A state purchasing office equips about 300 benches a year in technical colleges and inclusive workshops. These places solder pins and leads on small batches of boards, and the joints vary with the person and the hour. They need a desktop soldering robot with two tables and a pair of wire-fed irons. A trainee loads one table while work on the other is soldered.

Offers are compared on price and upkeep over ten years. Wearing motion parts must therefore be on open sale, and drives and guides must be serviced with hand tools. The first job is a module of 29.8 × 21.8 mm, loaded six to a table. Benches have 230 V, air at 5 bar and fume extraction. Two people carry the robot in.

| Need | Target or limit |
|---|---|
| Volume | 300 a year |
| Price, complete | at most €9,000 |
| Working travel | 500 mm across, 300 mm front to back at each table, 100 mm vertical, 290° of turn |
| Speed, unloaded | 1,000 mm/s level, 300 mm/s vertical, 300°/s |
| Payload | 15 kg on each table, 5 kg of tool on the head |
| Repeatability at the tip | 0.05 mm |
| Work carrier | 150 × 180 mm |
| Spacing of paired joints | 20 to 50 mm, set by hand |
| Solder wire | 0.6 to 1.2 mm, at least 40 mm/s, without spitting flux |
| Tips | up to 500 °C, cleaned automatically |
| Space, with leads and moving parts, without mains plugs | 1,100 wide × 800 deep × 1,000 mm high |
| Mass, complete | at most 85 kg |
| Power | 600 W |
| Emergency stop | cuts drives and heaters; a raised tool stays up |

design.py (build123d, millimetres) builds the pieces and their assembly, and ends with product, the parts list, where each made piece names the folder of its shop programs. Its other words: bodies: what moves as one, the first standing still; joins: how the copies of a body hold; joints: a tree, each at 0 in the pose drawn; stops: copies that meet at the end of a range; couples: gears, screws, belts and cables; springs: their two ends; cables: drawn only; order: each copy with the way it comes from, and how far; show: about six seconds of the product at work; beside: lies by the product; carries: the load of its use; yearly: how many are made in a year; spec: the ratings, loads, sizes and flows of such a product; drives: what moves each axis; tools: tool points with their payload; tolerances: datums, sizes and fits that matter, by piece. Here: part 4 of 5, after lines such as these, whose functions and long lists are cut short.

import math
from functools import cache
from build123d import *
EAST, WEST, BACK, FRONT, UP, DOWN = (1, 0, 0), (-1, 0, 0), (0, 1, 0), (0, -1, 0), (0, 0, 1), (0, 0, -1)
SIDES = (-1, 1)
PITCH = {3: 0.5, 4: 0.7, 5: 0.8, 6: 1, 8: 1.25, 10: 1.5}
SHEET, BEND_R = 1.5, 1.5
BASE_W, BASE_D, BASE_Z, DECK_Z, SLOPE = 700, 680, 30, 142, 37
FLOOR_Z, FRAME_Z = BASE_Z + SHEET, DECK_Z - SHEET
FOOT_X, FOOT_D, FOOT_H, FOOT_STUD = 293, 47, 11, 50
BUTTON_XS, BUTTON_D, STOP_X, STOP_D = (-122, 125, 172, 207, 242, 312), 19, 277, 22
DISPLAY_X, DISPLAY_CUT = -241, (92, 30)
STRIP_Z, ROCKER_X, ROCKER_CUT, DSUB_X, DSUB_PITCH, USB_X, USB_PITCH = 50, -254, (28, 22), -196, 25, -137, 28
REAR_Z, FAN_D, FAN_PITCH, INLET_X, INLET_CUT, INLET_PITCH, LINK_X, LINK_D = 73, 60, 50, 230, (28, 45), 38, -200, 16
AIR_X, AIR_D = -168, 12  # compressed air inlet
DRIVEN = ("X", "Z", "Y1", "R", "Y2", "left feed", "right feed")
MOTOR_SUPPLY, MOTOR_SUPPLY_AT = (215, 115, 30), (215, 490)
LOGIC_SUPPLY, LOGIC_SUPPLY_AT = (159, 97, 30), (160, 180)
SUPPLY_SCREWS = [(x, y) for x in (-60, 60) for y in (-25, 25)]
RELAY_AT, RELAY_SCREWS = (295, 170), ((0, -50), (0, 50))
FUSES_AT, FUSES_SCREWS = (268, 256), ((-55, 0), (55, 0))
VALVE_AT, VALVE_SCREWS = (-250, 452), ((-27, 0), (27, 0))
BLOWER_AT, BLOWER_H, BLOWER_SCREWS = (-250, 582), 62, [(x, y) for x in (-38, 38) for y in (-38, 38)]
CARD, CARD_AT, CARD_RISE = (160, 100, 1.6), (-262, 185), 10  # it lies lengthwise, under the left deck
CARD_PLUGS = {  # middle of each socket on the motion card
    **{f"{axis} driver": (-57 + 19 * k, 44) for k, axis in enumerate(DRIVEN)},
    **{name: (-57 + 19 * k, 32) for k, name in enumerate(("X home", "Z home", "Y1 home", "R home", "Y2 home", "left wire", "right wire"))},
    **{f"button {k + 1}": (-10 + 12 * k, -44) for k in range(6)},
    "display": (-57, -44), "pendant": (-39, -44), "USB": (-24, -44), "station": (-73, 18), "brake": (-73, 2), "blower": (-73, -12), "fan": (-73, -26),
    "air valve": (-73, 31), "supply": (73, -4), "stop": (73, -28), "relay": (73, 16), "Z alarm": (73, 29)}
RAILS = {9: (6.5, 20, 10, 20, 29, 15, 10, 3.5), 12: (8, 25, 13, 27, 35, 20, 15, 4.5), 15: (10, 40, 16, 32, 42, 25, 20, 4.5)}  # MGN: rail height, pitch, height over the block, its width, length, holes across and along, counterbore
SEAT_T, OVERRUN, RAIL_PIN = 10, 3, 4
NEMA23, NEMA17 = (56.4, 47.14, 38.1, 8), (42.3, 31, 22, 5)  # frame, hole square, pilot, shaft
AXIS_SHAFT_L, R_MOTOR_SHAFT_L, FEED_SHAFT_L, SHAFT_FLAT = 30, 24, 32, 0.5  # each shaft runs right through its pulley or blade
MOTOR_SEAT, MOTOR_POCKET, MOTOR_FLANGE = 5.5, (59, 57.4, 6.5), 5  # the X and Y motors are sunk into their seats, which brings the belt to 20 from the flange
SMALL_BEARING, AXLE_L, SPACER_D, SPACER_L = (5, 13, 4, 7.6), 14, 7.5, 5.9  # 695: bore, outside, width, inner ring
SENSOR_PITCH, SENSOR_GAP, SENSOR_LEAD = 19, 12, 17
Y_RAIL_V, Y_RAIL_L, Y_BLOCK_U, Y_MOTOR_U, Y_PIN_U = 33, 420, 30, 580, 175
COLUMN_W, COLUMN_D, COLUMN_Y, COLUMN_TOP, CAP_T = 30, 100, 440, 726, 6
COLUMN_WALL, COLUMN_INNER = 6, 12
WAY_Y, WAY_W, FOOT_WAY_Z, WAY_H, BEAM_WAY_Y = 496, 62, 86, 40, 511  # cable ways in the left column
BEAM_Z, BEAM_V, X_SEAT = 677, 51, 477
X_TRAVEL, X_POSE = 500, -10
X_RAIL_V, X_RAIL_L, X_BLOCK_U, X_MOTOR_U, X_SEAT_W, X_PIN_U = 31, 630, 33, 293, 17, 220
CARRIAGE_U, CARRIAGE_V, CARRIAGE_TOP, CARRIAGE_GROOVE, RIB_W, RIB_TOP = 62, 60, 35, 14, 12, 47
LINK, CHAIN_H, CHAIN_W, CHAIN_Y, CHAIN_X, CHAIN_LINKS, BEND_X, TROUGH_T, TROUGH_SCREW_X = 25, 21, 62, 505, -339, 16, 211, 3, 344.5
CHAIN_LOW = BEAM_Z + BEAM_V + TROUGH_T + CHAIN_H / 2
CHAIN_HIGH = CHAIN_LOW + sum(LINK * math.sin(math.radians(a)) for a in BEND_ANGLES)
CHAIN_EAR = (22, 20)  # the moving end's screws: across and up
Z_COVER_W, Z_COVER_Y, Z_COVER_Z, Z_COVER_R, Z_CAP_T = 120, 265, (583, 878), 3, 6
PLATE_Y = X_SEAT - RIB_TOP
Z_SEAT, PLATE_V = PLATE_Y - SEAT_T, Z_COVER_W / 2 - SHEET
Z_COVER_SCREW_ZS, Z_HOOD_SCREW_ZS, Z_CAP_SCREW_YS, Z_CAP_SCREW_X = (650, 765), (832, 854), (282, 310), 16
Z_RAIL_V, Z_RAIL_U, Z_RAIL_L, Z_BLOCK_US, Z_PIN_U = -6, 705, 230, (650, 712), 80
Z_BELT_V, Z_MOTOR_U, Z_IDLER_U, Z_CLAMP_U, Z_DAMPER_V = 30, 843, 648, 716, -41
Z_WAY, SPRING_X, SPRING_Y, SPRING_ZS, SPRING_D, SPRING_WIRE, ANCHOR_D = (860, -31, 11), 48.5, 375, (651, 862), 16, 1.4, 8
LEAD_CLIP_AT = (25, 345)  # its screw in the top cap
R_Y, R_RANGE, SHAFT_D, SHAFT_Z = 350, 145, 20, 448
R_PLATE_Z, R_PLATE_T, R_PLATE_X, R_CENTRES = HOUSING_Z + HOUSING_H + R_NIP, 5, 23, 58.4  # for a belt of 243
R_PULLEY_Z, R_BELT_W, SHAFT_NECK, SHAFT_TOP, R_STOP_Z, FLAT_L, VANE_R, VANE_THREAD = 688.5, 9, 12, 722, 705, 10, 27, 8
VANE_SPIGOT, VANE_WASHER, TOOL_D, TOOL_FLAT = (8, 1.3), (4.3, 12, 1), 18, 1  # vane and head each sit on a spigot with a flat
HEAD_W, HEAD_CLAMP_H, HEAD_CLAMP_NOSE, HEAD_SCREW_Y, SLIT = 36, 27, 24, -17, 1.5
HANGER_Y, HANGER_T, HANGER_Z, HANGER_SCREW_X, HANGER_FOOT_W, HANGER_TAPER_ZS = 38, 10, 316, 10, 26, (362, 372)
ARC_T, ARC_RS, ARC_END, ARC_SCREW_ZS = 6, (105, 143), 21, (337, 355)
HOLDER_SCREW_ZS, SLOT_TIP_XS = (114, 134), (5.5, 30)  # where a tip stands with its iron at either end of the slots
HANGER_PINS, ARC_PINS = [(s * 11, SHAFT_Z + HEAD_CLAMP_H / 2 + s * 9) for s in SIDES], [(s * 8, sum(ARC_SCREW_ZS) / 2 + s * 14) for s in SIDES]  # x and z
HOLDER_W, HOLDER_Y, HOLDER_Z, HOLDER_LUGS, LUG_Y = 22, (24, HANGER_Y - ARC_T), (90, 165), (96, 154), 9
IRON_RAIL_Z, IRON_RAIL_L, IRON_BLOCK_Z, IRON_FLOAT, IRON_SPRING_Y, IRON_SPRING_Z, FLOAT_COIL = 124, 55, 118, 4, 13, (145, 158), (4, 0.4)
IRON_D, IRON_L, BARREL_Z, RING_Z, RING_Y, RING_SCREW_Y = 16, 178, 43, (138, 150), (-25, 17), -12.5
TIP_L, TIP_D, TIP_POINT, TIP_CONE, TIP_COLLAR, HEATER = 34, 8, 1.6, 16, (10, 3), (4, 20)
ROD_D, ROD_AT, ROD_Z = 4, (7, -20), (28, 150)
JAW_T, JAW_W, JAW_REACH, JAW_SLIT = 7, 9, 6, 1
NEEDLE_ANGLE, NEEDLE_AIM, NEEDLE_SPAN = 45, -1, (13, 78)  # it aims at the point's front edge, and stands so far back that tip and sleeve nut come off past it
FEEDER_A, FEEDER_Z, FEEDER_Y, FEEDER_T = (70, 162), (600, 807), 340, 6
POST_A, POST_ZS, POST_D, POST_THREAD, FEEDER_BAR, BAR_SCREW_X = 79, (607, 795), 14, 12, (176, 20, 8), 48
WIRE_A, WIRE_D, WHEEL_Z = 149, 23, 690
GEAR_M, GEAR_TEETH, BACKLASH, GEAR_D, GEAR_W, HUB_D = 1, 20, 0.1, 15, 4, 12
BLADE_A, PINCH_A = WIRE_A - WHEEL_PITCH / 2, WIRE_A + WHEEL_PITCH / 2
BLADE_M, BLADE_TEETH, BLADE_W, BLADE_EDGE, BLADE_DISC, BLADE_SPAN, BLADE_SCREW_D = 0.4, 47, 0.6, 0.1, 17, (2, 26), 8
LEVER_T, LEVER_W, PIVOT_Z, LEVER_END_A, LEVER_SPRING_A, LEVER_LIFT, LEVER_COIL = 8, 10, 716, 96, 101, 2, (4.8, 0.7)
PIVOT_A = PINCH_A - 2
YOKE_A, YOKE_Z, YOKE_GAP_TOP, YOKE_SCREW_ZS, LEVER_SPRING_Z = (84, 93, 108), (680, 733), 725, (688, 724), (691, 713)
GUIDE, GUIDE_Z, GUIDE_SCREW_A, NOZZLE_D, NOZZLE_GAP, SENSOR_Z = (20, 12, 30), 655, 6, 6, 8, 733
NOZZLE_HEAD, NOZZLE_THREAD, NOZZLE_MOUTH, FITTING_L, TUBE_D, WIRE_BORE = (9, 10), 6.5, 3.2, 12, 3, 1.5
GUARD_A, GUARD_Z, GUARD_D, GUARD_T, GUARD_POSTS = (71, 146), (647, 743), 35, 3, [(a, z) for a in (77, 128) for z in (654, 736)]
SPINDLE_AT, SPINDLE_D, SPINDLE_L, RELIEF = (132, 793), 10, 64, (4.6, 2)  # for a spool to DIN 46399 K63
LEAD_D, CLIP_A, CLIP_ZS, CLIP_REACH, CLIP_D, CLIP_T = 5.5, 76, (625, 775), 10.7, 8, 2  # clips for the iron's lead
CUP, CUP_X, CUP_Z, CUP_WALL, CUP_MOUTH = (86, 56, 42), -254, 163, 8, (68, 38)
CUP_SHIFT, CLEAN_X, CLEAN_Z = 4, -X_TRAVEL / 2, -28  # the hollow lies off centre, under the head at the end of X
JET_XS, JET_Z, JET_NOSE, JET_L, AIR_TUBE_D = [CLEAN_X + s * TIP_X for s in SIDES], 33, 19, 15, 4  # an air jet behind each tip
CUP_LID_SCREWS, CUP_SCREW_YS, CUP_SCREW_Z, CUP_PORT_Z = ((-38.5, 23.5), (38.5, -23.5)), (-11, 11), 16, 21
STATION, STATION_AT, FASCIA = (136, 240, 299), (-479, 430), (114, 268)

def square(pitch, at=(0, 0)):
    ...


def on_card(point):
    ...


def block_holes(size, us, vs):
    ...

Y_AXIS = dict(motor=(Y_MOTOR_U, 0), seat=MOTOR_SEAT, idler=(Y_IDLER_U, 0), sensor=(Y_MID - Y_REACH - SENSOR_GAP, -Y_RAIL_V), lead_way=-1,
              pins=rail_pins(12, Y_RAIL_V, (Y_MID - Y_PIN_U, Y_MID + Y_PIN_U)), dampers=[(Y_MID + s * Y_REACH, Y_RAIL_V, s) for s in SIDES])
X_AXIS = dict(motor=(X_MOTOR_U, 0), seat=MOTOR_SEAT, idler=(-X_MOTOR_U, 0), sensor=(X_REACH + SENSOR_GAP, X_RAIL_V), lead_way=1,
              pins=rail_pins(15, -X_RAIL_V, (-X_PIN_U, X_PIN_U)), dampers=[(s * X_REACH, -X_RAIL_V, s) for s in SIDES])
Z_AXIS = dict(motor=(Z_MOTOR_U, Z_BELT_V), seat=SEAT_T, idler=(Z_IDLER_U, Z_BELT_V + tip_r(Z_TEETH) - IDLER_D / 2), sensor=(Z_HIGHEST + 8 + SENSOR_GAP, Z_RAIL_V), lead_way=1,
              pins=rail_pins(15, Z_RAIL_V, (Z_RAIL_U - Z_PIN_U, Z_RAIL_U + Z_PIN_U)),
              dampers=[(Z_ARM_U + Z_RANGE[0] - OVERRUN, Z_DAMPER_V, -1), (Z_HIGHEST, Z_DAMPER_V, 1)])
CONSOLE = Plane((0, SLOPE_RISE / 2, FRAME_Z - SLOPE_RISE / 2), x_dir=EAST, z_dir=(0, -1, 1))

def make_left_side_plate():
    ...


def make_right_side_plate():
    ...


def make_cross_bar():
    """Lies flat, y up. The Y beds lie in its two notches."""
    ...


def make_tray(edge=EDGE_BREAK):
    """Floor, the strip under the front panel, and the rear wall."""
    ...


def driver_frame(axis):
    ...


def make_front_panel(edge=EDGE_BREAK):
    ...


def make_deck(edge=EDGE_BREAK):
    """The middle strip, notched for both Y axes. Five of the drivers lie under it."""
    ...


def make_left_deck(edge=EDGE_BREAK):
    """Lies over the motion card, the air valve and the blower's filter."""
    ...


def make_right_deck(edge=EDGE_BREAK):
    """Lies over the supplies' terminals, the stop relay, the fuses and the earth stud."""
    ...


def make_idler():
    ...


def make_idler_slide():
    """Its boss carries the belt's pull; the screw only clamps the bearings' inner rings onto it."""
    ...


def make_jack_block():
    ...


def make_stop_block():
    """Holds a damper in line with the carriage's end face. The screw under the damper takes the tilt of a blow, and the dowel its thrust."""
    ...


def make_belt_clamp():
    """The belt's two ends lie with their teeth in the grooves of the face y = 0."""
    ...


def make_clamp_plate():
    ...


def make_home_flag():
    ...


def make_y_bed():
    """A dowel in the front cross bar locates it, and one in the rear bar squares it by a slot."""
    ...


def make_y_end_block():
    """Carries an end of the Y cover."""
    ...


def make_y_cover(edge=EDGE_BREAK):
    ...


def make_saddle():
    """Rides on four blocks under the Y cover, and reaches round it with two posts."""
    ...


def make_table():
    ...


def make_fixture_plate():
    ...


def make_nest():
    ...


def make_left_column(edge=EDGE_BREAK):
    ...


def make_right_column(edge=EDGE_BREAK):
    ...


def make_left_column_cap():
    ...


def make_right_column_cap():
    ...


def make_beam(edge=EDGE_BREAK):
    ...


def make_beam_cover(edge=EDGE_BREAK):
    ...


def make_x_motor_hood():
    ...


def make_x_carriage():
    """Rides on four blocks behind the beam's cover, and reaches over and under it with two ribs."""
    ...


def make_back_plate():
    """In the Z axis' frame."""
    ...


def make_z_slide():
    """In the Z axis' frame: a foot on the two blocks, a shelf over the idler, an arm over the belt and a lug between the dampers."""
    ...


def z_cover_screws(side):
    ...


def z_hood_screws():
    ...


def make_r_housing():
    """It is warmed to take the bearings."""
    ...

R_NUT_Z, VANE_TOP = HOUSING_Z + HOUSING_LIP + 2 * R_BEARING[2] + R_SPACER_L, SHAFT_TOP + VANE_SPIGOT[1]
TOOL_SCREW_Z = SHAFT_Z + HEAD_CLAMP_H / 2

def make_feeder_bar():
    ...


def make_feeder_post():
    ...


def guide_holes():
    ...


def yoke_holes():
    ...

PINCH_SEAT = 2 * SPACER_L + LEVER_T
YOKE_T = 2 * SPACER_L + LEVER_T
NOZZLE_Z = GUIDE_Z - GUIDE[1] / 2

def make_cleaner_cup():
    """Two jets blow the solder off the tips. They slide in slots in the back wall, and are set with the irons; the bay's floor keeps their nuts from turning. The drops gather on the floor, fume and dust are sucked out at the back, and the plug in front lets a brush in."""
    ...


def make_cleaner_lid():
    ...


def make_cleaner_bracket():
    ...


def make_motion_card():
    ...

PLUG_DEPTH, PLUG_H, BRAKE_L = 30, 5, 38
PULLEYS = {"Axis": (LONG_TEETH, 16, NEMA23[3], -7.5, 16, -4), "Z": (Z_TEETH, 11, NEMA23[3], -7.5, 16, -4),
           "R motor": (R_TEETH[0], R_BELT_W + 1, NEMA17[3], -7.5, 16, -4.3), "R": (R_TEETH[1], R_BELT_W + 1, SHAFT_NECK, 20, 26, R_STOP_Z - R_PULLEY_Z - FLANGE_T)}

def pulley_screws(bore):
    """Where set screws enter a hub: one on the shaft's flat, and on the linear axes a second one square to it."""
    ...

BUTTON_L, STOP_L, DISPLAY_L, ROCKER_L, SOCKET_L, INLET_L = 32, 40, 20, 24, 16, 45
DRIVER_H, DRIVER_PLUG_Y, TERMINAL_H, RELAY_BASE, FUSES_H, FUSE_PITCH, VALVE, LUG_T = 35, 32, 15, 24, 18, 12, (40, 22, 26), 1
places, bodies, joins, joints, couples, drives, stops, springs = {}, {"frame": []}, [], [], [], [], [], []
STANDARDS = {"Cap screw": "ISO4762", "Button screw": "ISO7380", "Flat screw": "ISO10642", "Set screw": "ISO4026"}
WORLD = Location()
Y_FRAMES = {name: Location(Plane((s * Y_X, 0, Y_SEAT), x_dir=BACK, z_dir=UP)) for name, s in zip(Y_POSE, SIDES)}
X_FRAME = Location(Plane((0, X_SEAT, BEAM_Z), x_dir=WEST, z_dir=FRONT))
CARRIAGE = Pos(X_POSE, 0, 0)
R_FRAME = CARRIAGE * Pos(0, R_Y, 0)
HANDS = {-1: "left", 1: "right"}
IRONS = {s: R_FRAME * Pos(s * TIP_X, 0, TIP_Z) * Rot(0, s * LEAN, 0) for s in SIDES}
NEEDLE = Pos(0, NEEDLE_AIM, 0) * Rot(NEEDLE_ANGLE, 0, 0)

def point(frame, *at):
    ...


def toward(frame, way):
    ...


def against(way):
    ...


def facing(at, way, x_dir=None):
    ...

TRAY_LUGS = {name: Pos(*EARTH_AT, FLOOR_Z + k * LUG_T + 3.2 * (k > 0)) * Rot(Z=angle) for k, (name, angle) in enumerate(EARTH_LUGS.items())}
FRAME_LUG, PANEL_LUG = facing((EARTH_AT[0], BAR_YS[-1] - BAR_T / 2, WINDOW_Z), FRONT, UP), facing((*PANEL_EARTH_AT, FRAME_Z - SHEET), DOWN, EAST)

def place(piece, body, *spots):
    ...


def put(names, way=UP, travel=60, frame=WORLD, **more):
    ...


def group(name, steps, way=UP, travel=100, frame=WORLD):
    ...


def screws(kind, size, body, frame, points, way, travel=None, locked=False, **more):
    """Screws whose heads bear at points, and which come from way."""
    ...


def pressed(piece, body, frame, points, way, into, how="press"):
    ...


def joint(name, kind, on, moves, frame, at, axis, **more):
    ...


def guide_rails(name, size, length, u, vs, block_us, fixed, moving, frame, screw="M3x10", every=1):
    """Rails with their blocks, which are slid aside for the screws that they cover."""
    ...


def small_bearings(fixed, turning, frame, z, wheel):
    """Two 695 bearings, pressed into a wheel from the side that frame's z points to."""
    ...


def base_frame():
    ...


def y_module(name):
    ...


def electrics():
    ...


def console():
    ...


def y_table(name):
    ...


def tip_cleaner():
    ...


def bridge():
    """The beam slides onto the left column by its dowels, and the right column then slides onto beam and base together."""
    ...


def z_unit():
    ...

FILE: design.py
def covers():
    steps = []
    for piece, z, face, way in (("Z bottom cap", Z_COVER_Z[0], Z_COVER_Z[0], DOWN), ("Z top cap", Z_COVER_Z[1] - Z_CAP_T, Z_COVER_Z[1], UP)):
        steps += put(place(piece, "carriage", CARRIAGE * Pos(0, 0, z)), way, 160)
        steps += screws("Flat", "M4x12", "carriage", CARRIAGE, [(s * Z_CAP_SCREW_X, PLATE_Y - SEAT_T / 2, face) for s in SIDES], way)
    clip = CARRIAGE * facing((*LEAD_CLIP_AT, Z_COVER_Z[1] - Z_CAP_T), DOWN, WEST)
    steps += put(place("Cable clip", "carriage", clip), DOWN, 15) + screws("Cap", "M3x6", "carriage", clip, [(0, 0, CLIP_T)], UP)
    steps += put(place("Z cover", "carriage", CARRIAGE), FRONT, 200) + put(place("Z side panel", "carriage", CARRIAGE * Pos(PLATE_V, 0) * Location(Plane.YZ)), UP, 310)
    hood = place("Z motor hood", "carriage", CARRIAGE)
    nuts = pressed("Clinch nut M3", "carriage", CARRIAGE, [(Z_COVER_W / 2, CHAIN_Y + s * CHAIN_EAR[0], CHAIN_HIGH + CHAIN_EAR[1]) for s in SIDES], WEST, hood)
    steps += group("Z motor hood", put(hood) + nuts, BACK, 150)
    for s in SIDES:
        steps += screws("Button", "M3x8", "carriage", CARRIAGE, [(s * Z_COVER_W / 2, y, z) for y, z in z_cover_screws(s)] + [(s * (Z_COVER_W / 2 + SHEET), y, z) for y, z in z_hood_screws()], (s, 0, 0))
    end = CARRIAGE * Pos(Z_COVER_W / 2 + SHEET, CHAIN_Y, CHAIN_HIGH)
    steps += put(place("Drag chain run", "frame", Pos(0, CHAIN_Y)) + place("Drag chain bend", "chain bend", Pos(0, CHAIN_Y)), BACK, 90)
    steps += screws("Flat", "M3x8", "frame", WORLD, [(s * TROUGH_SCREW_X, BEAM_WAY_Y, BEAM_Z + BEAM_V + TROUGH_T) for s in SIDES], UP)
    steps += put(place("Drag chain end", "carriage", end), EAST, 30) + screws("Button", "M3x6", "carriage", end, [(3, s * CHAIN_EAR[0], CHAIN_EAR[1]) for s in SIDES], EAST)
    joint("chain bend", "slide", "frame", "chain bend", WORLD, (BEND_X, CHAIN_Y, CHAIN_LOW), EAST, range=[(s * X_TRAVEL / 2 - X_POSE) / 2 for s in SIDES])
    couples.append({"follows": "chain bend", "drive": "X", "ratio": 0.5, "cable": True})
    return steps

def feeder(s):
    hand, out = HANDS[s], (s, 0, 0)
    blade_body, lever_body, pinch_body = f"{hand} blade", f"{hand} lever", f"{hand} pinch wheel"
    at = lambda a, z, d=0: (X_POSE + s * a, FEEDER_Y - d, z)
    spot = lambda a, z, d=0, x_dir=out: facing(at(a, z, d), FRONT, x_dir)
    flat = lambda d, t: facing(at(0, 0, d if s > 0 else d + t), (0, -s, 0), out)
    steps = put(place("Feeder plate", "carriage", flat(-FEEDER_T, FEEDER_T)))
    stator, rotor = place("Feed motor", "carriage", spot(BLADE_A, WHEEL_Z, -FEEDER_T, UP)), place("Feed motor rotor", blade_body, spot(BLADE_A, WHEEL_Z, -FEEDER_T))
    steps += put(stator + rotor, BACK, 40) + screws("Cap", "M3x10", "carriage", WORLD, [at(*p) for p in square(NEMA17[1], (BLADE_A, WHEEL_Z))], FRONT)
    blade, drive_gear = place("Blade wheel", blade_body, spot(BLADE_A, WHEEL_Z)), place("Feed gear", blade_body, spot(BLADE_A, WHEEL_Z, GEAR_D))
    steps += group(blade_body, put(blade) + put(drive_gear, BACK, 30), FRONT, 40)
    steps += screws("Set", "M3x4", blade_body, WORLD, [at(BLADE_A + NEMA17[3] / 2 - SHAFT_FLAT + 4, WHEEL_Z, BLADE_SCREW_D)], out, locked=True)

    lever, axle = place("Pinch lever", lever_body, flat(SPACER_L, LEVER_T)), spot(PINCH_A, WHEEL_Z, SPACER_L + LEVER_T)
    pinch, gear = place("Pinch wheel", pinch_body, spot(PINCH_A, WHEEL_Z)), place("Feed gear", pinch_body, spot(PINCH_A, WHEEL_Z, GEAR_D) * Rot(Z=180 / GEAR_TEETH))
    wheel = put(pinch) + put(gear, BACK, 20) + small_bearings(lever_body, pinch_body, spot(PINCH_A, WHEEL_Z), PINCH_SEAT, pinch)
    arm = put(lever) + put(place("Axle spacer", lever_body, axle), FRONT, 20) + group(pinch_body, wheel, FRONT, 30) + put(place("Axle screw", lever_body, axle), FRONT, 35)
    steps += put(place("Axle spacer", "carriage", spot(PIVOT_A, PIVOT_Z)), FRONT, 20) + group(lever_body, arm, out, 90) + put(place("Axle screw", "carriage", spot(PIVOT_A, PIVOT_Z)), FRONT, 35)
    joins.extend([[drive_gear[0], blade[0], "press"], [gear[0], pinch[0], "press"]])

    yoke = place("Spring yoke", "carriage", flat(0, YOKE_T))
    steps += put(yoke, against(out), 40) + screws("Cap", "M3x25", "carriage", WORLD, [at(*p, YOKE_T) for p in yoke_holes()], FRONT)
    low, high = (at(LEVER_SPRING_A, z, YOKE_T / 2) for z in LEVER_SPRING_Z)
    spring = place("Lever spring", "carriage", Pos(*low))
    steps += put(spring, DOWN, 40) + screws("Set", "M6x8", "carriage", WORLD, [at(LEVER_SPRING_A, LEVER_SPRING_Z[0] - 8, YOKE_T / 2)], DOWN, locked=True)
    gap = screws("Set", "M4x12", "carriage", WORLD, [at(LEVER_SPRING_A, PIVOT_Z + LEVER_W / 2 + 12, YOKE_T / 2)], UP, locked=True)
    steps += gap + put(place("Outlet block", "carriage", spot(WIRE_A, GUIDE_Z)) + place("Wire sensor", "carriage", spot(WIRE_A, SENSOR_Z, 0, EAST)), FRONT, 40)
    steps += screws("Cap", "M3x12", "carriage", WORLD, [at(*p, -FEEDER_T) for p in guide_holes()], BACK)
    steps += put(place("Outlet nozzle", "carriage", Pos(*at(WIRE_A, NOZZLE_Z, WIRE_D))), DOWN, 45)
    steps += put(place("Tube fitting", "carriage", facing(at(WIRE_A, NOZZLE_Z - NOZZLE_HEAD[1], WIRE_D), DOWN)), DOWN, 20)
    steps += put(place("Thumb screw", "carriage", facing(at(WIRE_A + NOZZLE_D / 2 + 8, GUIDE_Z, WIRE_D), out)), out, 20)
    steps += put(place("Guard post", "carriage", *[spot(*p) for p in GUARD_POSTS]), FRONT, 20) + put(place("Feeder guard", "carriage", flat(GUARD_D, GUARD_T)), FRONT, 20)
    steps += screws("Button", "M3x8", "carriage", WORLD, [at(*p, GUARD_D + GUARD_T) for p in GUARD_POSTS], FRONT)
    steps += put(place("Spool spindle", "carriage", spot(*SPINDLE_AT)), FRONT, 20) + screws("Cap", "M5x16", "carriage", WORLD, [at(*SPINDLE_AT, -FEEDER_T)], BACK)
    steps += put(place("Spool nut", "carriage", spot(*SPINDLE_AT, SPINDLE_L)), FRONT, 20)
    steps += put(place("Cable clip", "carriage", *[facing(at(CLIP_A, z, -FEEDER_T), BACK, out) for z in CLIP_ZS]), BACK, 20)
    steps += screws("Cap", "M3x8", "carriage", WORLD, [at(CLIP_A, z, -FEEDER_T - CLIP_T) for z in CLIP_ZS], BACK)

    joint(f"{hand} feed", "hinge", "carriage", blade_body, WORLD, at(BLADE_A, WHEEL_Z), (0, s, 0))
    joint(lever_body, "hinge", "carriage", lever_body, WORLD, at(PIVOT_A, PIVOT_Z, YOKE_T / 2), (0, -s, 0), range=[0, LEVER_LIFT])
    joint(pinch_body, "hinge", lever_body, pinch_body, WORLD, at(PINCH_A, WHEEL_Z, WIRE_D), (0, s, 0))
    couples.append({"follows": pinch_body, "drive": f"{hand} feed", "ratio": -1, "between": gear + drive_gear})
    drives.append({"joint": f"{hand} feed", "by": stator + rotor, "rated": 0.25, "peak": 0.4, "speed": 300})
    springs.append({"copy": spring[0], "from": ["carriage", list(low)], "to": [lever_body, list(high)]})
    stops.extend([{"joint": lever_body, "at": 0, "between": lever + gap[0]["put"]}, {"joint": lever_body, "at": LEVER_LIFT, "between": lever + yoke}])
    return group(f"{hand} feeder", steps, FRONT, 80) + screws("Button", "M5x16", "carriage", WORLD, [at(POST_A, z) for z in POST_ZS], FRONT)


def iron(s):
    frame, body, mid = IRONS[s], f"{HANDS[s]} iron", sum(RING_Z) / 2
    seat = frame * facing((0, HOLDER_Y[0], 0), FRONT, UP)
    holder, clamp = place("Iron holder", "head", frame), place("Iron clamp", body, frame)
    steps = put(holder) + guide_rails("Iron", 9, IRON_RAIL_L, IRON_RAIL_Z, (0,), (IRON_BLOCK_Z,), "head", body, seat, "M3x8", 2)
    steps += put(clamp, FRONT, 40) + screws("Button", "M3x8", body, frame, [(v, LUG_Y, z) for z, v in block_holes(9, (IRON_BLOCK_Z,), (0,))], FRONT)
    spring = place("Float spring", "head", frame * Pos(0, IRON_SPRING_Y, IRON_SPRING_Z[0]))
    steps += put(spring, UP, 30, frame) + screws("Set", "M5x6", "head", frame, [(0, IRON_SPRING_Y, IRON_SPRING_Z[1] + 6)], UP, locked=True)
    handle = place("Soldering iron", body, frame)
    steps += put(handle + place("Iron heater", body, frame), UP, 170, frame) + screws("Cap", "M3x20", body, frame, [(-HOLDER_W / 2, RING_SCREW_Y, mid)], WEST)
    steps += put(place("Tip", body, frame), DOWN, 30, frame) + put(place("Tip nut", body, frame), DOWN, 50, frame)
    rod = place("Needle rod", body, frame * Pos(*ROD_AT, ROD_Z[0]))
    steps += put(rod, UP, 120, frame) + screws("Set", "M3x4", body, frame, [(ROD_AT[0], ROD_AT[1] - ROD_D / 2 - 4, mid)], FRONT)
    lean, swivel_y = math.radians(NEEDLE_ANGLE), ROD_AT[1] - JAW_REACH
    swivel = frame * NEEDLE * Pos(0, JAW_REACH, (NEEDLE_AIM + JAW_REACH * math.cos(lean) - swivel_y) / math.sin(lean)) * Rot(X=-NEEDLE_ANGLE)
    jaws = place("Swivel jaw", body, swivel * Pos(ROD_AT[0], 0), swivel * Rot(X=NEEDLE_ANGLE + 180))
    needle = place("Feed needle", body, frame * NEEDLE)
    steps += put(jaws[:1], DOWN, 12, frame) + put(jaws[1:], FRONT, 30, frame) + put(needle, UP, 70, frame * NEEDLE)
    steps += screws("Cap", "M3x20", body, swivel, [(-JAW_T / 2, 0, 0)], WEST)
    for x in (0, 2.4):  # a nut, and its jam nut
        steps += put(place("Nut M3", body, swivel * facing((ROD_AT[0] + JAW_T / 2 + x, 0, 0), EAST)), EAST, 15, frame)
    # The iron's place and lean in the bracket's slots, and the needle's height and aim, are set by hand and then clamped; they are no joints here
    joins.extend([[clamp[0], handle[0], "clamp"], [jaws[0], rod[0], "clamp"], [jaws[1], needle[0], "clamp"]])
    name = f"{HANDS[s]} float"
    joint(name, "slide", "head", body, frame, (0, HOLDER_Y[0] - 5, IRON_BLOCK_Z), UP, range=[0, IRON_FLOAT])
    springs.append({"copy": spring[0], "from": [body, point(frame, 0, IRON_SPRING_Y, IRON_SPRING_Z[0])], "to": ["head", point(frame, 0, IRON_SPRING_Y, IRON_SPRING_Z[1])]})
    stops.extend({"joint": name, "at": end, "between": clamp + holder} for end in (0, IRON_FLOAT))
    return group(body, steps, FRONT, 60) + screws("Cap", "M4x12", "head", frame, [(0, HANGER_Y, r) for r in HOLDER_SCREW_ZS], BACK)


def head():
    frame, mid = R_FRAME, TOOL_SCREW_Z
    clamp = place("Shaft clamp", "head", frame * Pos(0, 0, SHAFT_Z))
    hanger = place("Hanger", "head", frame * facing((0, HANGER_Y + HANGER_T, 0), FRONT, EAST))
    steps = put(clamp) + pressed("Dowel 4x16", "head", frame, [(x, HANGER_Y - 8, z) for x, z in HANGER_PINS], BACK, clamp) + put(hanger, BACK, 20)
    steps += screws("Cap", "M5x20", "head", frame, [(s * HANGER_SCREW_X, HANGER_Y + HANGER_T, mid) for s in SIDES], BACK)
    steps += pressed("Dowel 4x16", "head", frame, [(x, HANGER_Y + HANGER_T, z) for x, z in ARC_PINS], FRONT, hanger)
    steps += put(place("Arc bracket", "head", frame * facing((0, HANGER_Y, 0), FRONT, EAST)), FRONT, 20)
    steps += screws("Button", "M5x16", "head", frame, [(0, HANGER_Y - ARC_T, z) for z in ARC_SCREW_ZS], FRONT)
    joins.append([clamp[0], "R shaft-1", "clamp"])
    steps = group("head", steps + iron(-1) + iron(1), DOWN, 30) + screws("Set", "M5x10", "head", frame, [(TOOL_D / 2 - TOOL_FLAT + 10, 0, mid)], EAST)
    return steps + screws("Cap", "M5x25", "head", frame, [(5.5 - HEAD_W / 2, HEAD_SCREW_Y, mid)], WEST)


def station():
    return put([place(piece, "frame", Pos(*STATION_AT))[0] for piece in ("Heater station", "Station fascia", "Station plate")], WEST, 40)


order = [*base_frame(), *bridge(), *y_module("Y1"), *y_module("Y2"), *electrics(), *console(), *y_table("Y1"), *y_table("Y2"), *tip_cleaner(),
         *z_unit(), *covers(), *feeder(-1), *feeder(1), *head(), *station()]


# Cables

def bends(d, *route):
    """Points and directions along straight runs with rounded corners. Each item is (body, point) or (body, point, radius)."""
    at = [Vector(*item[1]) for item in route]
    ways = [(b - a).normalized() for a, b in zip(at, at[1:])]
    through = [[route[0][0], at[0], ways[0]]]
    for k, (before, after) in enumerate(zip(ways, ways[1:]), 1):
        body, radius = route[k][0], route[k][2] if len(route[k]) > 2 else 3.4 * d
        reach = radius * math.tan(math.radians(before.get_angle(after)) / 2)
        through += [[body, at[k] - before * reach, before], [body, at[k] + after * reach, after]][reach < 0.1:]
    return through + [[route[-1][0], at[-1], ways[-1]]]


def hanging(before, *route):
    """A free loop that goes on from the last point of before; its last item is (body, point, direction)."""
    at = [before[-1][1], *[Vector(*item[1]) for item in route]]
    return before + [[item[0], at[k + 1], Vector(*item[2]) if len(item) > 2 else (at[k + 1] - at[k]).normalized() + (at[k + 2] - at[k + 1]).normalized()] for k, item in enumerate(route)]


def cable(d, through, finish="black rubber"):
    kept = [p for p, q in zip(through, through[1:]) if (q[1] - p[1]).length > 1] + through[-1:]
    return {"d": d, "finish": finish, "through": [[body, [round(v, 2) for v in at], [round(v, 3) for v in way.normalized()]] for body, at, way in kept]}


def on(body, *points, frame=WORLD):
    return [(body, point(frame, *p)) for p in points]


def wire(d, *points, finish="grey plastic"):
    return cable(d, bends(d, *on("frame", *points)), finish)


def above(at, z):
    return (at[0], at[1], z)


def jumper(d, start, z, *via, finish="grey plastic"):
    """Rises from a terminal to the height z, runs through via, and drops to the terminal that ends it."""
    return wire(d, start, above(start, z), *[above(p, z) for p in via], via[-1], finish=finish)


def card_plug(name):
    return (*on_card(CARD_PLUGS[name]), BASE_Z + CARD_RISE + CARD[2])


def driver_plug(axis, end, offset=0):
    return tuple(point(driver_frame(axis), offset, end * DRIVER_PLUG_Y, DRIVER_H))


def supply_terminal(size, at, y):
    return (at[0] + size[0] / 2 - 8, at[1] + y, FLOOR_Z + TERMINAL_H)


def relay_terminal(x, y):
    return (RELAY_AT[0] + 14 * x, RELAY_AT[1] + 37 * y, FLOOR_Z + RELAY_BASE)


def fuse_terminal(k):
    return (FUSES_AT[0] + FUSE_PITCH * (k - 3), FUSES_AT[1] + 9, FLOOR_Z + FUSES_H)


POWER_Z, SIGNAL_Z, MAINS_Z = 88, 79, 72
COLUMN_X = -BASE_W / 2 - (COLUMN_INNER + COLUMN_W - COLUMN_WALL) / 2
LANES = {"Z": (6, 482.5), "brake": (3, 487.5), "R": (5, 492), "R home": (3, 496.5), "Z home": (3, 500), "left feed": (5, 504.5), "right feed": (5, 510),
         "left wire": (3, 514.5), "right wire": (3, 518), "left iron": (LEAD_D, 522.8), "right iron": (LEAD_D, 528.7)}  # diameter, and y in the column and the chain


def base_cables():
    logic = lambda y: supply_terminal(LOGIC_SUPPLY, LOGIC_SUPPLY_AT, y)
    power = lambda y: supply_terminal(MOTOR_SUPPLY, MOTOR_SUPPLY_AT, y)
    inlet, earth = (INLET_X, BASE_D - INLET_L, REAR_Z), "#7fb52a plastic"
    lug = {name: point(at, 11, 0, 5) for name, at in {**TRAY_LUGS, "on frame": FRAME_LUG, "on panel": PANEL_LUG}.items()}
    console = lambda x, depth: point(Location(CONSOLE), x, 0, -depth)
    cables = [wire(6, inlet, (INLET_X, 600, REAR_Z), (195, 540, REAR_Z), (195, 210, REAR_Z), (-165, 210, REAR_Z), (-165, 50, 56), (ROCKER_X - 6, 50, 56), (ROCKER_X - 6, ROCKER_L, 56), finish="black rubber"),
              wire(6, (ROCKER_X + 6, ROCKER_L, 56), (ROCKER_X + 6, 46, 56), (-155, 46, 56), (-155, 115, MAINS_Z), (150, 115, MAINS_Z), above(logic(-36), MAINS_Z), logic(-36), finish="black rubber"),
              jumper(6, logic(-28), POWER_Z - 6, (243, 207), relay_terminal(-1, 1), finish="black rubber"),
              jumper(6, relay_terminal(1, 1), POWER_Z + 2, (330, 300), (255, 395), (255, 450), power(-36), finish="black rubber"),
              wire(3, (INLET_X + 9, *inlet[1:]), (INLET_X + 9, 612, REAR_Z), above(lug["inlet"], REAR_Z), lug["inlet"], finish=earth),
              jumper(3, lug["motor supply"], MAINS_Z, power(-16), finish=earth), jumper(3, lug["logic supply"], MAINS_Z + 6, (204, 450), (204, 225), logic(-12), finish=earth),
              jumper(3, lug["panel"], MAINS_Z + 10, (186, 450), (186, 260), (lug["on panel"][0], 108), lug["on panel"], finish=earth),
              wire(3, lug["frame"], above(lug["frame"], lug["on frame"][2]), lug["on frame"], finish=earth),
              jumper(5, power(30), MAINS_Z + 10, (266, 450), (266, 395), fuse_terminal(6.8), finish="red plastic"),
              jumper(4, logic(25), POWER_Z + 16, card_plug("supply"), finish="red plastic"),
              jumper(3, card_plug("relay"), POWER_Z + 8, (240, 120), relay_terminal(0, -1)), jumper(3, card_plug("stop"), POWER_Z + 12, (240, 104), relay_terminal(1, -1)),
              jumper(3, card_plug("Z alarm"), SIGNAL_Z + 3, driver_plug("Z", -1, 12)),
              *[jumper(3, card_plug(f"{axis} driver"), SIGNAL_Z, *([(-75, 380), (-75, 450)] * (axis[0] == "Y")), driver_plug(axis, -1)) for axis in DRIVEN]]
    for k, axis in enumerate(("Z", "R", "left feed", "X", "Y1", "Y2", "right feed")):
        z, via = (POWER_Z + 3, [(60 + 5 * k, 380), (60 + 5 * k, 450)]) if axis[0] == "Y" else (POWER_Z + 5 + 4 * k * (k < 4), [(150, 390)] * (axis == "X"))
        cables.append(jumper(4, fuse_terminal(k), z, *via, driver_plug(axis, 1, 14), finish="red plastic"))
    for x, depth, name in [(x, BUTTON_L, f"button {k + 1}") for k, x in enumerate(BUTTON_XS)] + [(STOP_X, STOP_L, None), (DISPLAY_X, DISPLAY_L, "display")]:
        knee, plug = console(x, 55), card_plug(name) if name else relay_terminal(-1, -1)
        window = [knee] if x < 260 else [knee, (x - 60, *knee[1:])]
        cables.append(wire(3, console(x, depth), *window, (window[-1][0], 108, knee[2]), above(plug, knee[2]), plug))
    port = (VALVE_AT[0], VALVE_AT[1] + VALVE[1] / 2, FLOOR_Z + VALVE[2] / 2)
    cables.append(wire(6, (AIR_X, BASE_D - 16, REAR_Z), (AIR_X, 600, REAR_Z), (AIR_X, 505, port[2]), (port[0], 505, port[2]), port, finish="#3f78c8 plastic"))
    for x, name in ((DSUB_X, "pendant"), (USB_X, "USB")):
        cables.append(wire(3, (x, SOCKET_L, STRIP_Z), (x, 30, STRIP_Z), (x, 55, 64), (x, 105, 64), above(card_plug(name), 64), card_plug(name)))
    plug = card_plug("station")
    cables.append(wire(3, plug, above(plug, REAR_Z), (LINK_X - 5, 300, REAR_Z), (LINK_X, 600, REAR_Z), (LINK_X, BASE_D - 12, REAR_Z)))
    for s, colour in zip(SIDES, ("red plastic", "black plastic")):
        plug, z = tuple(Vector(card_plug("fan")) + (1.25 * s, 0, 0)), POWER_Z + 3 + s
        cables.append(wire(1.6, plug, above(plug, z), (-30, 290, z), (16, 380, z), (16, 610, z), (23, 620, z), (23, BASE_D - SHEET - 25, z), finish=colour))
        plug, coil_end = tuple(Vector(card_plug("air valve")) + (0, 1.25 * s, 0)), (VALVE_AT[0] + 2 * s, VALVE_AT[1], FLOOR_Z + VALVE[2] + 10)
        cables.append(jumper(1.6, plug, SIGNAL_Z + 4 + s, (-262, 300), (-266, 395), coil_end, finish=colour))
    cables.append(jumper(3, card_plug("blower"), POWER_Z + 3, (-225, 290), (BLOWER_AT[0] + 20, 500), (BLOWER_AT[0] + 36, BLOWER_AT[1], FLOOR_Z + 47)))
    for name, frame in Y_FRAMES.items():
        start, motor = driver_plug(name, 1, -8), point(frame, Y_MOTOR_U - NEMA23[0] / 2 - PLUG_H, 0, -MOTOR_SEAT - PLUG_DEPTH)
        cables.append(wire(6, start, above(start, POWER_Z + 10), (motor[0], 480, motor[2]), motor, finish="black rubber"))
        sensor, plug = frame * Pos(*Y_AXIS["sensor"]), card_plug(f"{name} home")
        drop = point(sensor, -SENSOR_LEAD, 0, 4.5)
        cables.append(wire(2.8, point(sensor, -7, 0, 4.5), drop, above(drop, SIGNAL_Z + 5), above(plug, SIGNAL_Z + 5), plug))
    return cables


def to_column(start, z, y):
    """Leads from the card and from the drivers in the middle fan out before they pass the cross bar."""
    fan = [(CARD_AT[0] + y - 442, 290, z)] if start[0] < -200 and start[1] < 290 else [(y - 660, 370, z)] if abs(start[0]) < 100 else []
    return on("frame", start, above(start, z), *fan, ((fan or [start])[0][0], y, z), (COLUMN_X, y, z))


def through_chain(y):
    nose = BEND_X + (CHAIN_HIGH - CHAIN_LOW) / 2 - 1
    return [*on("frame", (CHAIN_X + CHAIN_LINKS * LINK, y, CHAIN_LOW)), ("chain bend", (BEND_X - LINK, y, CHAIN_LOW)), ("chain bend", (nose, y, CHAIN_LOW), 40), ("chain bend", (nose, y, CHAIN_HIGH), 40),
            ("chain bend", (BEND_X - LINK, y, CHAIN_HIGH)), *on("carriage", (Z_COVER_W / 2 + 4.5, y, CHAIN_HIGH), frame=CARRIAGE)]


def head_cables():
    def to_head(name, *rest):
        d, y = LANES[name]
        start = (driver_plug(name, 1, -8), POWER_Z) if name in DRIVEN else (card_plug(name), SIGNAL_Z)
        return d, bends(d, *to_column(*start, y), ("frame", (COLUMN_X, y, CHAIN_LOW)), *through_chain(y), *on("carriage", *rest, frame=CARRIAGE))

    ride = lambda body, *p: (body, point(CARRIAGE, *p))
    motor_y, hole = X_SEAT + MOTOR_SEAT + PLUG_DEPTH, point(X_FRAME * Pos(*X_AXIS["sensor"]), SENSOR_LEAD, 0, 4.5)
    cables = [cable(6, bends(6, *to_column(driver_plug("X", 1, -8), POWER_Z, 475), *on("frame", (COLUMN_X, 475, 520), (COLUMN_X, motor_y, 600), (COLUMN_X, motor_y, BEAM_Z), (-X_MOTOR_U - NEMA23[0] / 2 - PLUG_H, motor_y, BEAM_Z)))),
              cable(2.8, bends(2.8, *to_column(card_plug("X home"), SIGNAL_Z, 470), *on("frame", (COLUMN_X, 470, 500), (COLUMN_X, 510, 600), (COLUMN_X, 510, hole[2]), (hole[0], 510, hole[2]), hole, (hole[0] + 10, *hole[1:]))))]
    plug_x = NEMA23[0] / 2 + PLUG_H - Z_BELT_V
    for name, depth in (("Z", PLUG_DEPTH), ("brake", 56 + BRAKE_L / 2)):
        d, through = to_head(name, (52, LANES[name][1], CHAIN_HIGH))
        cables.append(cable(d, hanging(through, (*ride("carriage", plug_x, PLATE_Y + depth, Z_MOTOR_U), WEST))))
    way_x, way_z, sensor_z = -Z_WAY[1], Z_WAY[0], Z_AXIS["sensor"][0]
    # The two leads of R hang from a clip under the top cap, in loops beside the spindle that are long enough for the foot of Z.
    clip_x, clip_y, clip_z = LEAD_CLIP_AT[0] + CLIP_REACH, LEAD_CLIP_AT[1], Z_COVER_Z[1] - Z_CAP_T - CLIP_D / 2
    d, through = to_head("R", (way_x + 2, LANES["R"][1], CHAIN_HIGH), (way_x + 2, 448, way_z), (way_x + 2, 405, way_z), (clip_x, 375, clip_z), (clip_x, clip_y - 10, clip_z))
    loop = [(*ride("carriage", 46, 290, 815), DOWN), (*ride("carriage", 49, 335, 735), DOWN), (*ride("quill", 49, 345, 665), DOWN), (*ride("quill", 49, 320, 628), FRONT)]
    cables.append(cable(d, hanging(through, *loop, (*ride("quill", NEMA17[0] / 2 + PLUG_H, R_Y - R_CENTRES, R_PLATE_Z - PLUG_DEPTH), WEST))))
    d, through = to_head("R home", (way_x - 3, LANES["R home"][1], CHAIN_HIGH), (way_x - 3, 448, way_z), (way_x - 3, 405, way_z), (clip_x, 375, clip_z - 6), (clip_x, clip_y - 10, clip_z - 6))
    eye = (7 - Z_RAIL_V, Z_SEAT - CARRIAGE_TOP - 4.5, SHAFT_TOP + SHEET / 2)
    loop = [(*ride("carriage", 40, 298, 815), DOWN), (*ride("quill", 41, 322, 715), DOWN), (*ride("quill", 41, 342, 688), BACK), (*ride("quill", 38, 364, 708), UP)]
    cables.append(cable(d, hanging(through, *loop, (*ride("quill", *eye), WEST))))
    cables.append(cable(*to_head("Z home", (18, LANES["Z home"][1], CHAIN_HIGH), (18, 452, CHAIN_HIGH + 8), (-Z_RAIL_V, 440, sensor_z + SENSOR_LEAD), (-Z_RAIL_V, Z_SEAT - 4.5, sensor_z + SENSOR_LEAD), (-Z_RAIL_V, Z_SEAT - 4.5, sensor_z + 7))))
    for s, hand in HANDS.items():
        y, plug = LANES[f"{hand} feed"][1], (s * BLADE_A, FEEDER_Y + FEEDER_T + PLUG_DEPTH, WHEEL_Z + NEMA17[0] / 2 + PLUG_H)
        cables.append(cable(*to_head(f"{hand} feed", (32, y, CHAIN_HIGH), (32, y, 768), (32, 452, 768), (s * 100, 452, 768), above(plug, 768), plug)))
        y = LANES[f"{hand} wire"][1]
        cables.append(cable(*to_head(f"{hand} wire", (38, y, CHAIN_HIGH), (38, y, 762), (38, 446, 762), (s * WIRE_A, 446, 762), (s * WIRE_A, 375, SENSOR_Z), (s * WIRE_A, FEEDER_Y, SENSOR_Z))))
    return cables


IRON_LOOPS = {-1: [(-114, 530), (-186, 452), (-168, 411), (-90, 431)], 1: [(124, 536), (174, 484), (148, 457), (84, 453)]}  # x, z of the leads' free loops
# Each feed tube is about 540 long, where the foot of Z with R at either end needs 490
TUBE_LOOPS = {-1: [(-146, 265, 533), (-108, 185, 493), (-37, 155, 456), (-15, 190, 373)], 1: [(129, 245, 551), (74, 125, 458), (38, 150, 382)]}


def outside_cables():
    back, clips = STATION_AT[1] + STATION[1], FEEDER_Y + FEEDER_T + CLIP_D / 2
    cables = [cable(10, bends(10, *on("frame", (CLEAN_X, R_Y + CUP[1] / 2 + 18, CUP_Z + CUP_PORT_Z), above(BLOWER_AT, CUP_Z + CUP_PORT_Z), above(BLOWER_AT, FLOOR_Z + BLOWER_H))), "#c9ccd0 plastic"),
              wire(5, (LINK_X, BASE_D, REAR_Z), (LINK_X, BASE_D + 30, REAR_Z), (STATION_AT[0], BASE_D + 30, REAR_Z), (STATION_AT[0], back, REAR_Z), finish="black rubber")]
    cables += [wire(AIR_TUBE_D, (x, R_Y + CUP[1] / 2 + JET_L, CUP_Z + JET_Z), (x, VALVE_AT[1], CUP_Z + JET_Z), (x, VALVE_AT[1], FLOOR_Z + VALVE[2]), finish="#3f78c8 plastic") for x in JET_XS]
    for s, hand in HANDS.items():
        (d, y), body, gap = LANES[f"{hand} iron"], f"{hand} iron", s * (CLIP_A - CLIP_REACH)
        socket = (STATION_AT[0] + 35 + 12 * s, back, 120)
        rise = bends(d, *on("frame", socket, (socket[0], back + 25, 120), (-396, back + 25, 160 + 10 * s), (-394, 600, 230), (-394, 575, 275)))
        rise = hanging(rise, ("frame", (-416 + 9 * s, 545, 540)), ("frame", (-408 + 5 * s, y + 5, 680)), ("frame", (-368, y, CHAIN_LOW), EAST))
        ride = [(30, y, CHAIN_HIGH), (30, y, 778), (15, 458, 778), (gap, 458, 778), (gap, 458, 820), (gap, clips, 820), (gap, clips, 612)]
        through = rise[:-1] + bends(d, ("frame", (-368, y, CHAIN_LOW)), *through_chain(y), *on("carriage", *ride, frame=CARRIAGE))
        loop = [(rider, point(R_FRAME, x, 0, z)) for rider, (x, z) in zip(("carriage", "quill", "quill", "head"), IRON_LOOPS[s])]
        cables.append(cable(d, hanging(through, *loop, (body, point(IRONS[s], 0, 0, IRON_L), toward(IRONS[s], DOWN)))))
        outlet = point(CARRIAGE, s * WIRE_A, FEEDER_Y - WIRE_D, NOZZLE_Z - NOZZLE_HEAD[1] - FITTING_L)
        loop = [(rider, point(CARRIAGE, *p)) for rider, p in zip(("carriage", "quill", "head", "head"), TUBE_LOOPS[s])]
        needle = (body, point(IRONS[s] * NEEDLE, 0, 0, NEEDLE_SPAN[1]), toward(IRONS[s] * NEEDLE, DOWN))
        cables.append(cable(TUBE_D, hanging([["carriage", Vector(*outlet), Vector(DOWN)]], *loop, needle), "#e6e2da plastic"))
    for y in (CHAIN_Y - 20.5, CHAIN_Y, CHAIN_Y + 20.5):  # the drag chain's rolling links
        run = through_chain(y)
        cables += [cable(CHAIN_H, bends(CHAIN_H, *ends), "black plastic") for ends in (run[:2], run[-2:])]
    return cables


def made(material, finish, *names):
    return {name: {"folder": name.lower().replace(" ", "_"), "material": material, "finish": finish} for name in names}


def bought(name, material, finish, grams=None, threads=()):
    return {"bought": name, "material": material, "finish": finish, **({"grams": grams} if grams else {}), **({"threads": list(threads)} if threads else {})}


def thread(d, start, end, male=False, pitch=None):
    return {"male": male, "d": d, "pitch": pitch or PITCH[d], "from": list(start), "to": list(end)}


def upright_threads(d, points, z0, z1):
    return [thread(d, (*p, z0), (*p, z1)) for p in points]


def rail_unit(name, size, length):
    title, top = f"MGN{size}C profile rail guide, {length} long", RAILS[size][2]
    return {f"{name} rail": bought(title, "steel", "steel"),
            f"{name} rail block": bought(title, "steel", "steel", {9: 16, 12: 34, 15: 59}[size], upright_threads(3, block_holes(size, (0,), (0,)), top, top - 4))}


def motor_unit(name, title, grams, size):
    return {name: bought(title, "steel", "black paint", round(0.75 * grams), upright_threads(3, square(size[1]), 0, -5) if size == NEMA17 else ()),
            f"{name} rotor": bought(title, "steel", "steel", round(0.25 * grams))}


def pulley_unit(name):
    teeth, width, bore, _, hub_d, z = PULLEYS[name]
    return {f"{name} pulley": bought(f"toothed pulley HTD 3M, {teeth} teeth, for a belt {width - 1} wide, bore {bore}, hub {hub_d}", "aluminium", "aluminium",
                                     threads=[thread(4, (x * hub_d / 2, y * hub_d / 2, z), (x * bore / 2, y * bore / 2, z)) for x, y, _ in pulley_screws(bore)])}


def panel_unit(name, nut, title, finish, grams, d, depth, nut_h):
    return {name: bought(title, "steel", finish, grams, [thread(d, (0, 0, 0), (0, 0, -depth), True, 1)]),
            nut: bought(f"panel nut M{d} x 1", "brass", "chrome", threads=[thread(d, (0, 0, 0), (0, 0, nut_h), False, 1)])}


GREY, IRON, STUD = "#b3bccb paint", "robot soldering iron 150 W with thermocouple", [thread(6, (0, 0, 0), (0, 0, -8), True)]
CHAIN, SWITCH, STOP = "drag chain 15 x 54, R40, with guide trough and end bracket", "rocker switch, two poles, 250 V 16 A, lit", "emergency stop button 22 mm, two NC contacts"
DISPLAY, STATION_NAME, FOOT = "program display with keypad, 5 V", "soldering station, two channels of 150 W, to 500 C, with thermocouple control and thermal cut-out", "levelling foot 47, M10"
pieces = {
    **made("aluminium 6061-T6", "aluminium", "Left side plate", "Right side plate", "Cross bar", "Y bed", "Y end block", "Saddle", "Table", "Idler", "Idler slide", "Jack block", "Stop block", "Belt clamp",
           "Left column cap", "Right column cap", "X carriage", "Back plate", "Z slide", "R housing", "R motor plate", "Shaft clamp", "Hanger", "Arc bracket", "Iron holder",
           "Iron clamp", "Swivel jaw", "Feeder bar", "Feeder post", "Feeder plate", "Pinch lever", "Spring yoke", "Outlet block", "Cleaner cup", "Cleaner bracket"),
    **made("aluminium 6061-T6", "#a9aca5 paint", "Z top cap", "Z bottom cap"),
    **made("aluminium 6063-T6", "#c3c9d8 paint", "Left column", "Right column", "Beam", "Beam cover"),
    **made("steel DC01", GREY, "Tray", "Front panel", "X motor hood"),
    **made("steel DC01", "#a9aca5 paint", "Z cover", "Z side panel", "Z motor hood"),
    **made("stainless steel 304", "stainless steel", "Deck", "Left deck", "Right deck", "Y cover", "Cleaner lid", "Home flag", "R vane", "Clamp plate", "Needle rod"),
    **made("stainless steel 303", "stainless steel", "R shaft", "Outer spacer", "Inner spacer", "Axle spacer", "Spool spindle", "Pinch wheel"),
    **made("stainless steel 420", "stainless steel", "Blade wheel"),
    **made("spring steel", "steel", "Balance spring", "Float spring", "Lever spring"),
    **made("phenolic laminate", "#8c3a22 plastic", "Fixture plate"),
    **made("phenolic laminate", "black plastic", "Nest"),
    **made("brass C360", "brass", "Feed gear", "Outlet nozzle"),
    **made("acrylic", "clear", "Feeder guard"),
    **made("FR4", "green plastic", "Motion card"),
    **{name: {"bought": f"{STANDARDS[kind]} {size}", "finish": "zinc steel"} for name in places for kind, _, size in [name.split(",")[0].rpartition(" ")] if kind in STANDARDS},
    **{name: {"bought": f"ISO2338 {name.split()[1]}"} for name in places if name.startswith("Dowel")},
    **{name: {"bought": title} for name, title in {
        "Nut M3": "ISO4032 M3", "Nut M4": "ISO4032 M4", "Nut M5": "ISO4035 M5", "Nut M10": "ISO4035 M10", "Clinch nut M3": "CLINCH M3", "Clinch nut M4": "CLINCH M4", "Standoff": "STANDOFF M3x10", "Earth stud": "STUD M4x15",
        "Spool nut": "DIN466 M6", "695 inner ring": "BEARING 695", "695 outer ring": "BEARING 695"}.items()},
    **{f"7002 {ring} ring": bought("angular contact ball bearing 7002 AC P5, 15 x 32 x 9, sealed, one of a pair matched for light preload", "steel", "steel", grams) for ring, grams in (("inner", 10), ("outer", 22))},
    **rail_unit("Y", 12, Y_RAIL_L), **rail_unit("X", 15, X_RAIL_L), **rail_unit("Z", 15, Z_RAIL_L), **rail_unit("Iron", 9, IRON_RAIL_L),
    **motor_unit("Axis motor", "stepper motor NEMA 23, 76 long, 2 N m, 3 A, shaft 8 x 30", 1050, NEMA23),
    **motor_unit("Z motor", "stepper motor NEMA 23, 56 long, 1.2 N m, 2.8 A, shaft 8 x 30, with power-off brake 24 V 2 N m", 1100, NEMA23),
    **motor_unit("R motor", "stepper motor NEMA 17, 48 long, 0.45 N m, 1.5 A", 360, NEMA17),
    **motor_unit("Feed motor", "stepper motor NEMA 17, 40 long, 0.4 N m, 1.3 A, shaft 5 x 32", 280, NEMA17),
    **pulley_unit("Axis"), **pulley_unit("Z"), **pulley_unit("R motor"), **pulley_unit("R"),
    **{f"{name} belt": bought(f"toothed belt HTD 3M, 3 mm pitch, {width} wide, {kind}", "rubber CR", "black rubber")
       for name, width, kind in (("Y", 15, "cut to 1017"), ("X", 15, "cut to 1233"), ("Z", 10, "cut to 447"), ("R", R_BELT_W, "endless, 243 long"))},
    "Shim ring": bought("shim ring 5 x 7 x 1", "steel", "steel"),
    "Vane washer": bought("large washer ISO 7093 M4", "steel", "zinc steel"),

    "Axle screw": bought("shoulder screw 5 x 14, M4, small head, with thread lock", "steel", "steel", threads=[thread(4, (0, 0, 0), (0, 0, -4), True)]),
    "Thumb screw": bought("knurled thumb screw DIN 464 M3x8", "steel", "chrome", threads=[thread(3, (0, 0, 0), (0, 0, -8), True)]),
    "Short spring post": bought("spring anchor post 8 x 20, M6", "steel", "steel", threads=STUD),
    "Long spring post": bought("spring anchor post 8 x 48, M6", "steel", "steel", threads=STUD),
    "Damper": bought("elastomer profile damper 17 x 16, 9 J, stroke 7, with its screw M4", "TPU", "black rubber", 5, [thread(4, (0, 0, 0), (0, 0, -8), True)]),
    "Guard post": bought("hexagon spacer M3 x 35, male and female", "brass", "chrome", threads=[thread(3, (0, 0, 0), (0, 0, -5), True), thread(3, (0, 0, GUARD_D), (0, 0, GUARD_D - 8))]),
    "Lock nut": bought("bearing lock nut KM2, M15 x 1, with thread lock", "steel", "steel", threads=[thread(15, (0, 0, 0), (0, 0, 5), False, 1)]),
    "Foot pad": bought(FOOT, "rubber NBR", "black rubber", 15),
    "Foot stud": bought(FOOT, "steel", "chrome", 70, [thread(10, (0, 0, FOOT_H + 6), (0, 0, FOOT_STUD), True)]),
    "Home sensor": bought("slotted optical home switch EE-SX671, 24 V", "PBT", "black plastic", 4),
    "Wire sensor": bought("solder wire motion sensor with optical disc, 24 V, for 0.6 to 1.2 wire", "PBT", "#3a3f48 plastic", 20, upright_threads(3, [(s * GUIDE_SCREW_A, 0) for s in SIDES], 0, 7)),
    **{name: bought(CHAIN, "PA6", "black plastic", grams) for name, grams in (("Drag chain run", 420), ("Drag chain bend", 110), ("Drag chain end", 12))},
    "Soldering iron": bought(IRON, "stainless steel", "#6f7278 paint", 90),
    "Iron heater": bought(IRON, "stainless steel", "stainless steel", 12, [thread(12, (0, 0, TIP_L), (0, 0, BARREL_Z), True, 1)]),
    "Tip": bought("robot soldering tip 8 x 34, point 1.6: copper under 0.3 of iron, tinned point, chromed shank", "copper", "nickel"),
    "Tip nut": bought("tip sleeve nut M12 x 1", "stainless steel", "stainless steel", threads=[thread(12, (0, 0, TIP_L - 1), (0, 0, 42), False, 1)]),
    "Tube fitting": bought("push-in fitting M5 for a tube of 3, bored through", "brass", "chrome", threads=[thread(5, (0, 0, 0), (0, 0, -5), True)]),
    "Cable clip": bought("P-clip for a cable of 5.5, M3", "PA6", "black plastic"),
    "Feed needle": bought("solder feed needle 4 x 65, bore 1.5, with a ferrule for a tube of 3", "stainless steel", "stainless steel"),
    "Hose barb": bought("hose barb M10 for a hose of 8", "brass", "chrome", threads=[thread(10, (0, 0, 0), (0, 0, -7), True)]),
    "Grommet": bought("grommet 11 x 16", "rubber EPDM", "black rubber"), "Tube grommet": bought("grommet 4.5 x 8", "rubber EPDM", "black rubber"),
    "Air jet": bought("air nozzle M5, bore 1, with a push-in port for a tube of 4", "brass", "chrome", threads=[thread(5, (0, 0, 0), (0, 0, -7), True)]),
    "Air valve": bought("solenoid air valve 2/2, normally shut, 24 V 2 W, to 8 bar, with push-in ports: one of 6, two of 4", "aluminium", "aluminium", 90),
    **panel_unit("Air inlet", "Air inlet nut", "bulkhead push-in fitting M12 x 1 for a tube of 6", "chrome", 16, AIR_D, 16, 3),
    **panel_unit("Push button", "Push button nut", "metal push button 19 mm, 24 V", "stainless steel", 22, BUTTON_D, 22, 3),
    **panel_unit("Emergency stop button", "Stop button nut", STOP, "#c98a5c plastic", 30, STOP_D, 14, 4),
    **panel_unit("Station socket", "Station socket nut", "panel socket GX16, 4 pins", "chrome", 12, LINK_D, 12, 3),
    "Emergency stop mushroom": bought(STOP, "PC", "#b3141e plastic", 6),
    "Mains switch": bought(SWITCH, "PA6", "black plastic", 12), "Mains switch rocker": bought(SWITCH, "PC", "#a0101a plastic", 2),
    "Program display": bought(DISPLAY, "ABS", "#7d8590 plastic", 45), "Display digits": bought(DISPLAY, "PC", "black plastic", 1), "Display keys": bought(DISPLAY, "PC", "#4f8cc0 plastic", 2),
    "Pendant socket": bought("panel socket D-sub 9", "PBT", "#3d5f80 plastic", 10, upright_threads(3, [(s * DSUB_PITCH / 2, 0) for s in SIDES], -SHEET, -SHEET - 7)),
    "USB socket": bought("panel socket USB A", "PBT", "black plastic", 10, upright_threads(3, [(s * USB_PITCH / 2, 0) for s in SIDES], -SHEET, -SHEET - 7)),
    "Mains inlet": bought("mains inlet IEC C14 with filter and fuse, 250 V 4 A", "PA6", "black plastic", 70),
    "Stepper driver": bought("stepper driver DM542T, 20 to 50 V, 4.2 A, with alarm output", "aluminium", "black paint", 230),
    "Motor supply": bought("switching power supply 230 V to 36 V, 350 W", "aluminium", "aluminium", 760, upright_threads(3, SUPPLY_SCREWS, 0, 6)),
    "Logic supply": bought("switching power supply 230 V to 24 V, 150 W", "aluminium", "aluminium", 480, upright_threads(3, SUPPLY_SCREWS, 0, 6)),
    "Stop relay": bought("safety relay module 24 V 2 W, two channels with cross-fault detection and monitored reset, three force-guided paths of 250 V 8 A", "PC", "#d8b020 plastic", 200),
    "Fuse block": bought("fused distribution block 58 V 30 A, seven ways with return bus, blade fuses of 4 A", "PA6", "black plastic", 110),
    "Vacuum blower": bought("brushless vacuum blower 24 V 60 W with run input and dross filter", "PBT", "black plastic", 350),
    "Fan": bought("fan 60 x 25, 24 V 2 W", "PBT", "black plastic", 60, upright_threads(4, square(FAN_PITCH), 0, 25)),
    "Earth lug": bought("ring terminal M4 for the earth wires", "copper", "zinc steel", 1),
    "Heater station": bought(STATION_NAME, "steel", GREY, 5800), "Station fascia": bought(STATION_NAME, "PC", "#141a28 plastic", 90), "Station plate": bought(STATION_NAME, "aluminium", "#b4bcc8 plastic", 10),
}
pieces["R shaft"]["threads"] = [thread(15, (0, 0, R_NUT_Z), (0, 0, R_PULLEY_Z), True, 1)]


def copies(piece, shape):
    return [at * shape for at in places[piece]]


if __name__ == "__main__":
    assembly = Compound(children=[
        *copies("Left side plate", make_left_side_plate()),  # Left side plate
        *copies("Right side plate", make_right_side_plate()),  # Right side plate
        *copies("Cross bar", make_cross_bar()),  # Cross bar
        *copies("Left column", make_left_column()),  # Left column
        *copies("Right column", make_right_column()),  # Right column
        *copies("Y bed", make_y_bed()),  # Y bed
        *copies("Y end block", make_y_end_block()),  # Y end block
        *copies("Idler slide", make_idler_slide()),  # Idler slide
        *copies("Idler", make_idler()),  # Idler
        *copies("Stop block", make_stop_block()),  # Stop block
        *copies("Belt clamp", make_belt_clamp()),  # Belt clamp
        *copies("Clamp plate", make_clamp_plate()),  # Clamp plate
        *copies("Tray", make_tray()),  # Tray
        *copies("Motion card", make_motion_card()),  # Motion card
        *copies("Front panel", make_front_panel()),  # Front panel
        *copies("Deck", make_deck()),  # Deck
        *copies("Right deck", make_right_deck()),  # Right deck
        *copies("Left deck", make_left_deck()),  # Left deck
        *copies("Saddle", make_saddle()),  # Saddle
        *copies("Home flag", make_home_flag()),  # Home flag
        *copies("Y cover", make_y_cover()),  # Y cover
        *copies("Table", make_table()),  # Table
        *copies("Fixture plate", make_fixture_plate()),  # Fixture plate
        *copies("Nest", make_nest()),  # Nest
        *copies("Cleaner cup", make_cleaner_cup()),  # Cleaner cup
        *copies("Cleaner bracket", make_cleaner_bracket()),  # Cleaner bracket
        *copies("Cleaner lid", make_cleaner_lid()),  # Cleaner lid
        *copies("Beam", make_beam()),  # Beam
        *copies("Jack block", make_jack_block()),  # Jack block
        *copies("X motor hood", make_x_motor_hood()),  # X motor hood
        *copies("X carriage", make_x_carriage()),  # X carriage
        *copies("Left column cap", make_left_column_cap()),  # Left column cap
        *copies("Right column cap", make_right_column_cap()),  # Right column cap
        *copies("Beam cover", make_beam_cover()),  # Beam cover
        *copies("Back plate", make_back_plate()),  # Back plate
        *copies("Feeder bar", make_feeder_bar()),  # Feeder bar
        *copies("Feeder post", make_feeder_post()),  # Feeder post
        *copies("Z slide", make_z_slide()),  # Z slide
        *copies("R housing", make_r_housing()),  # R housing
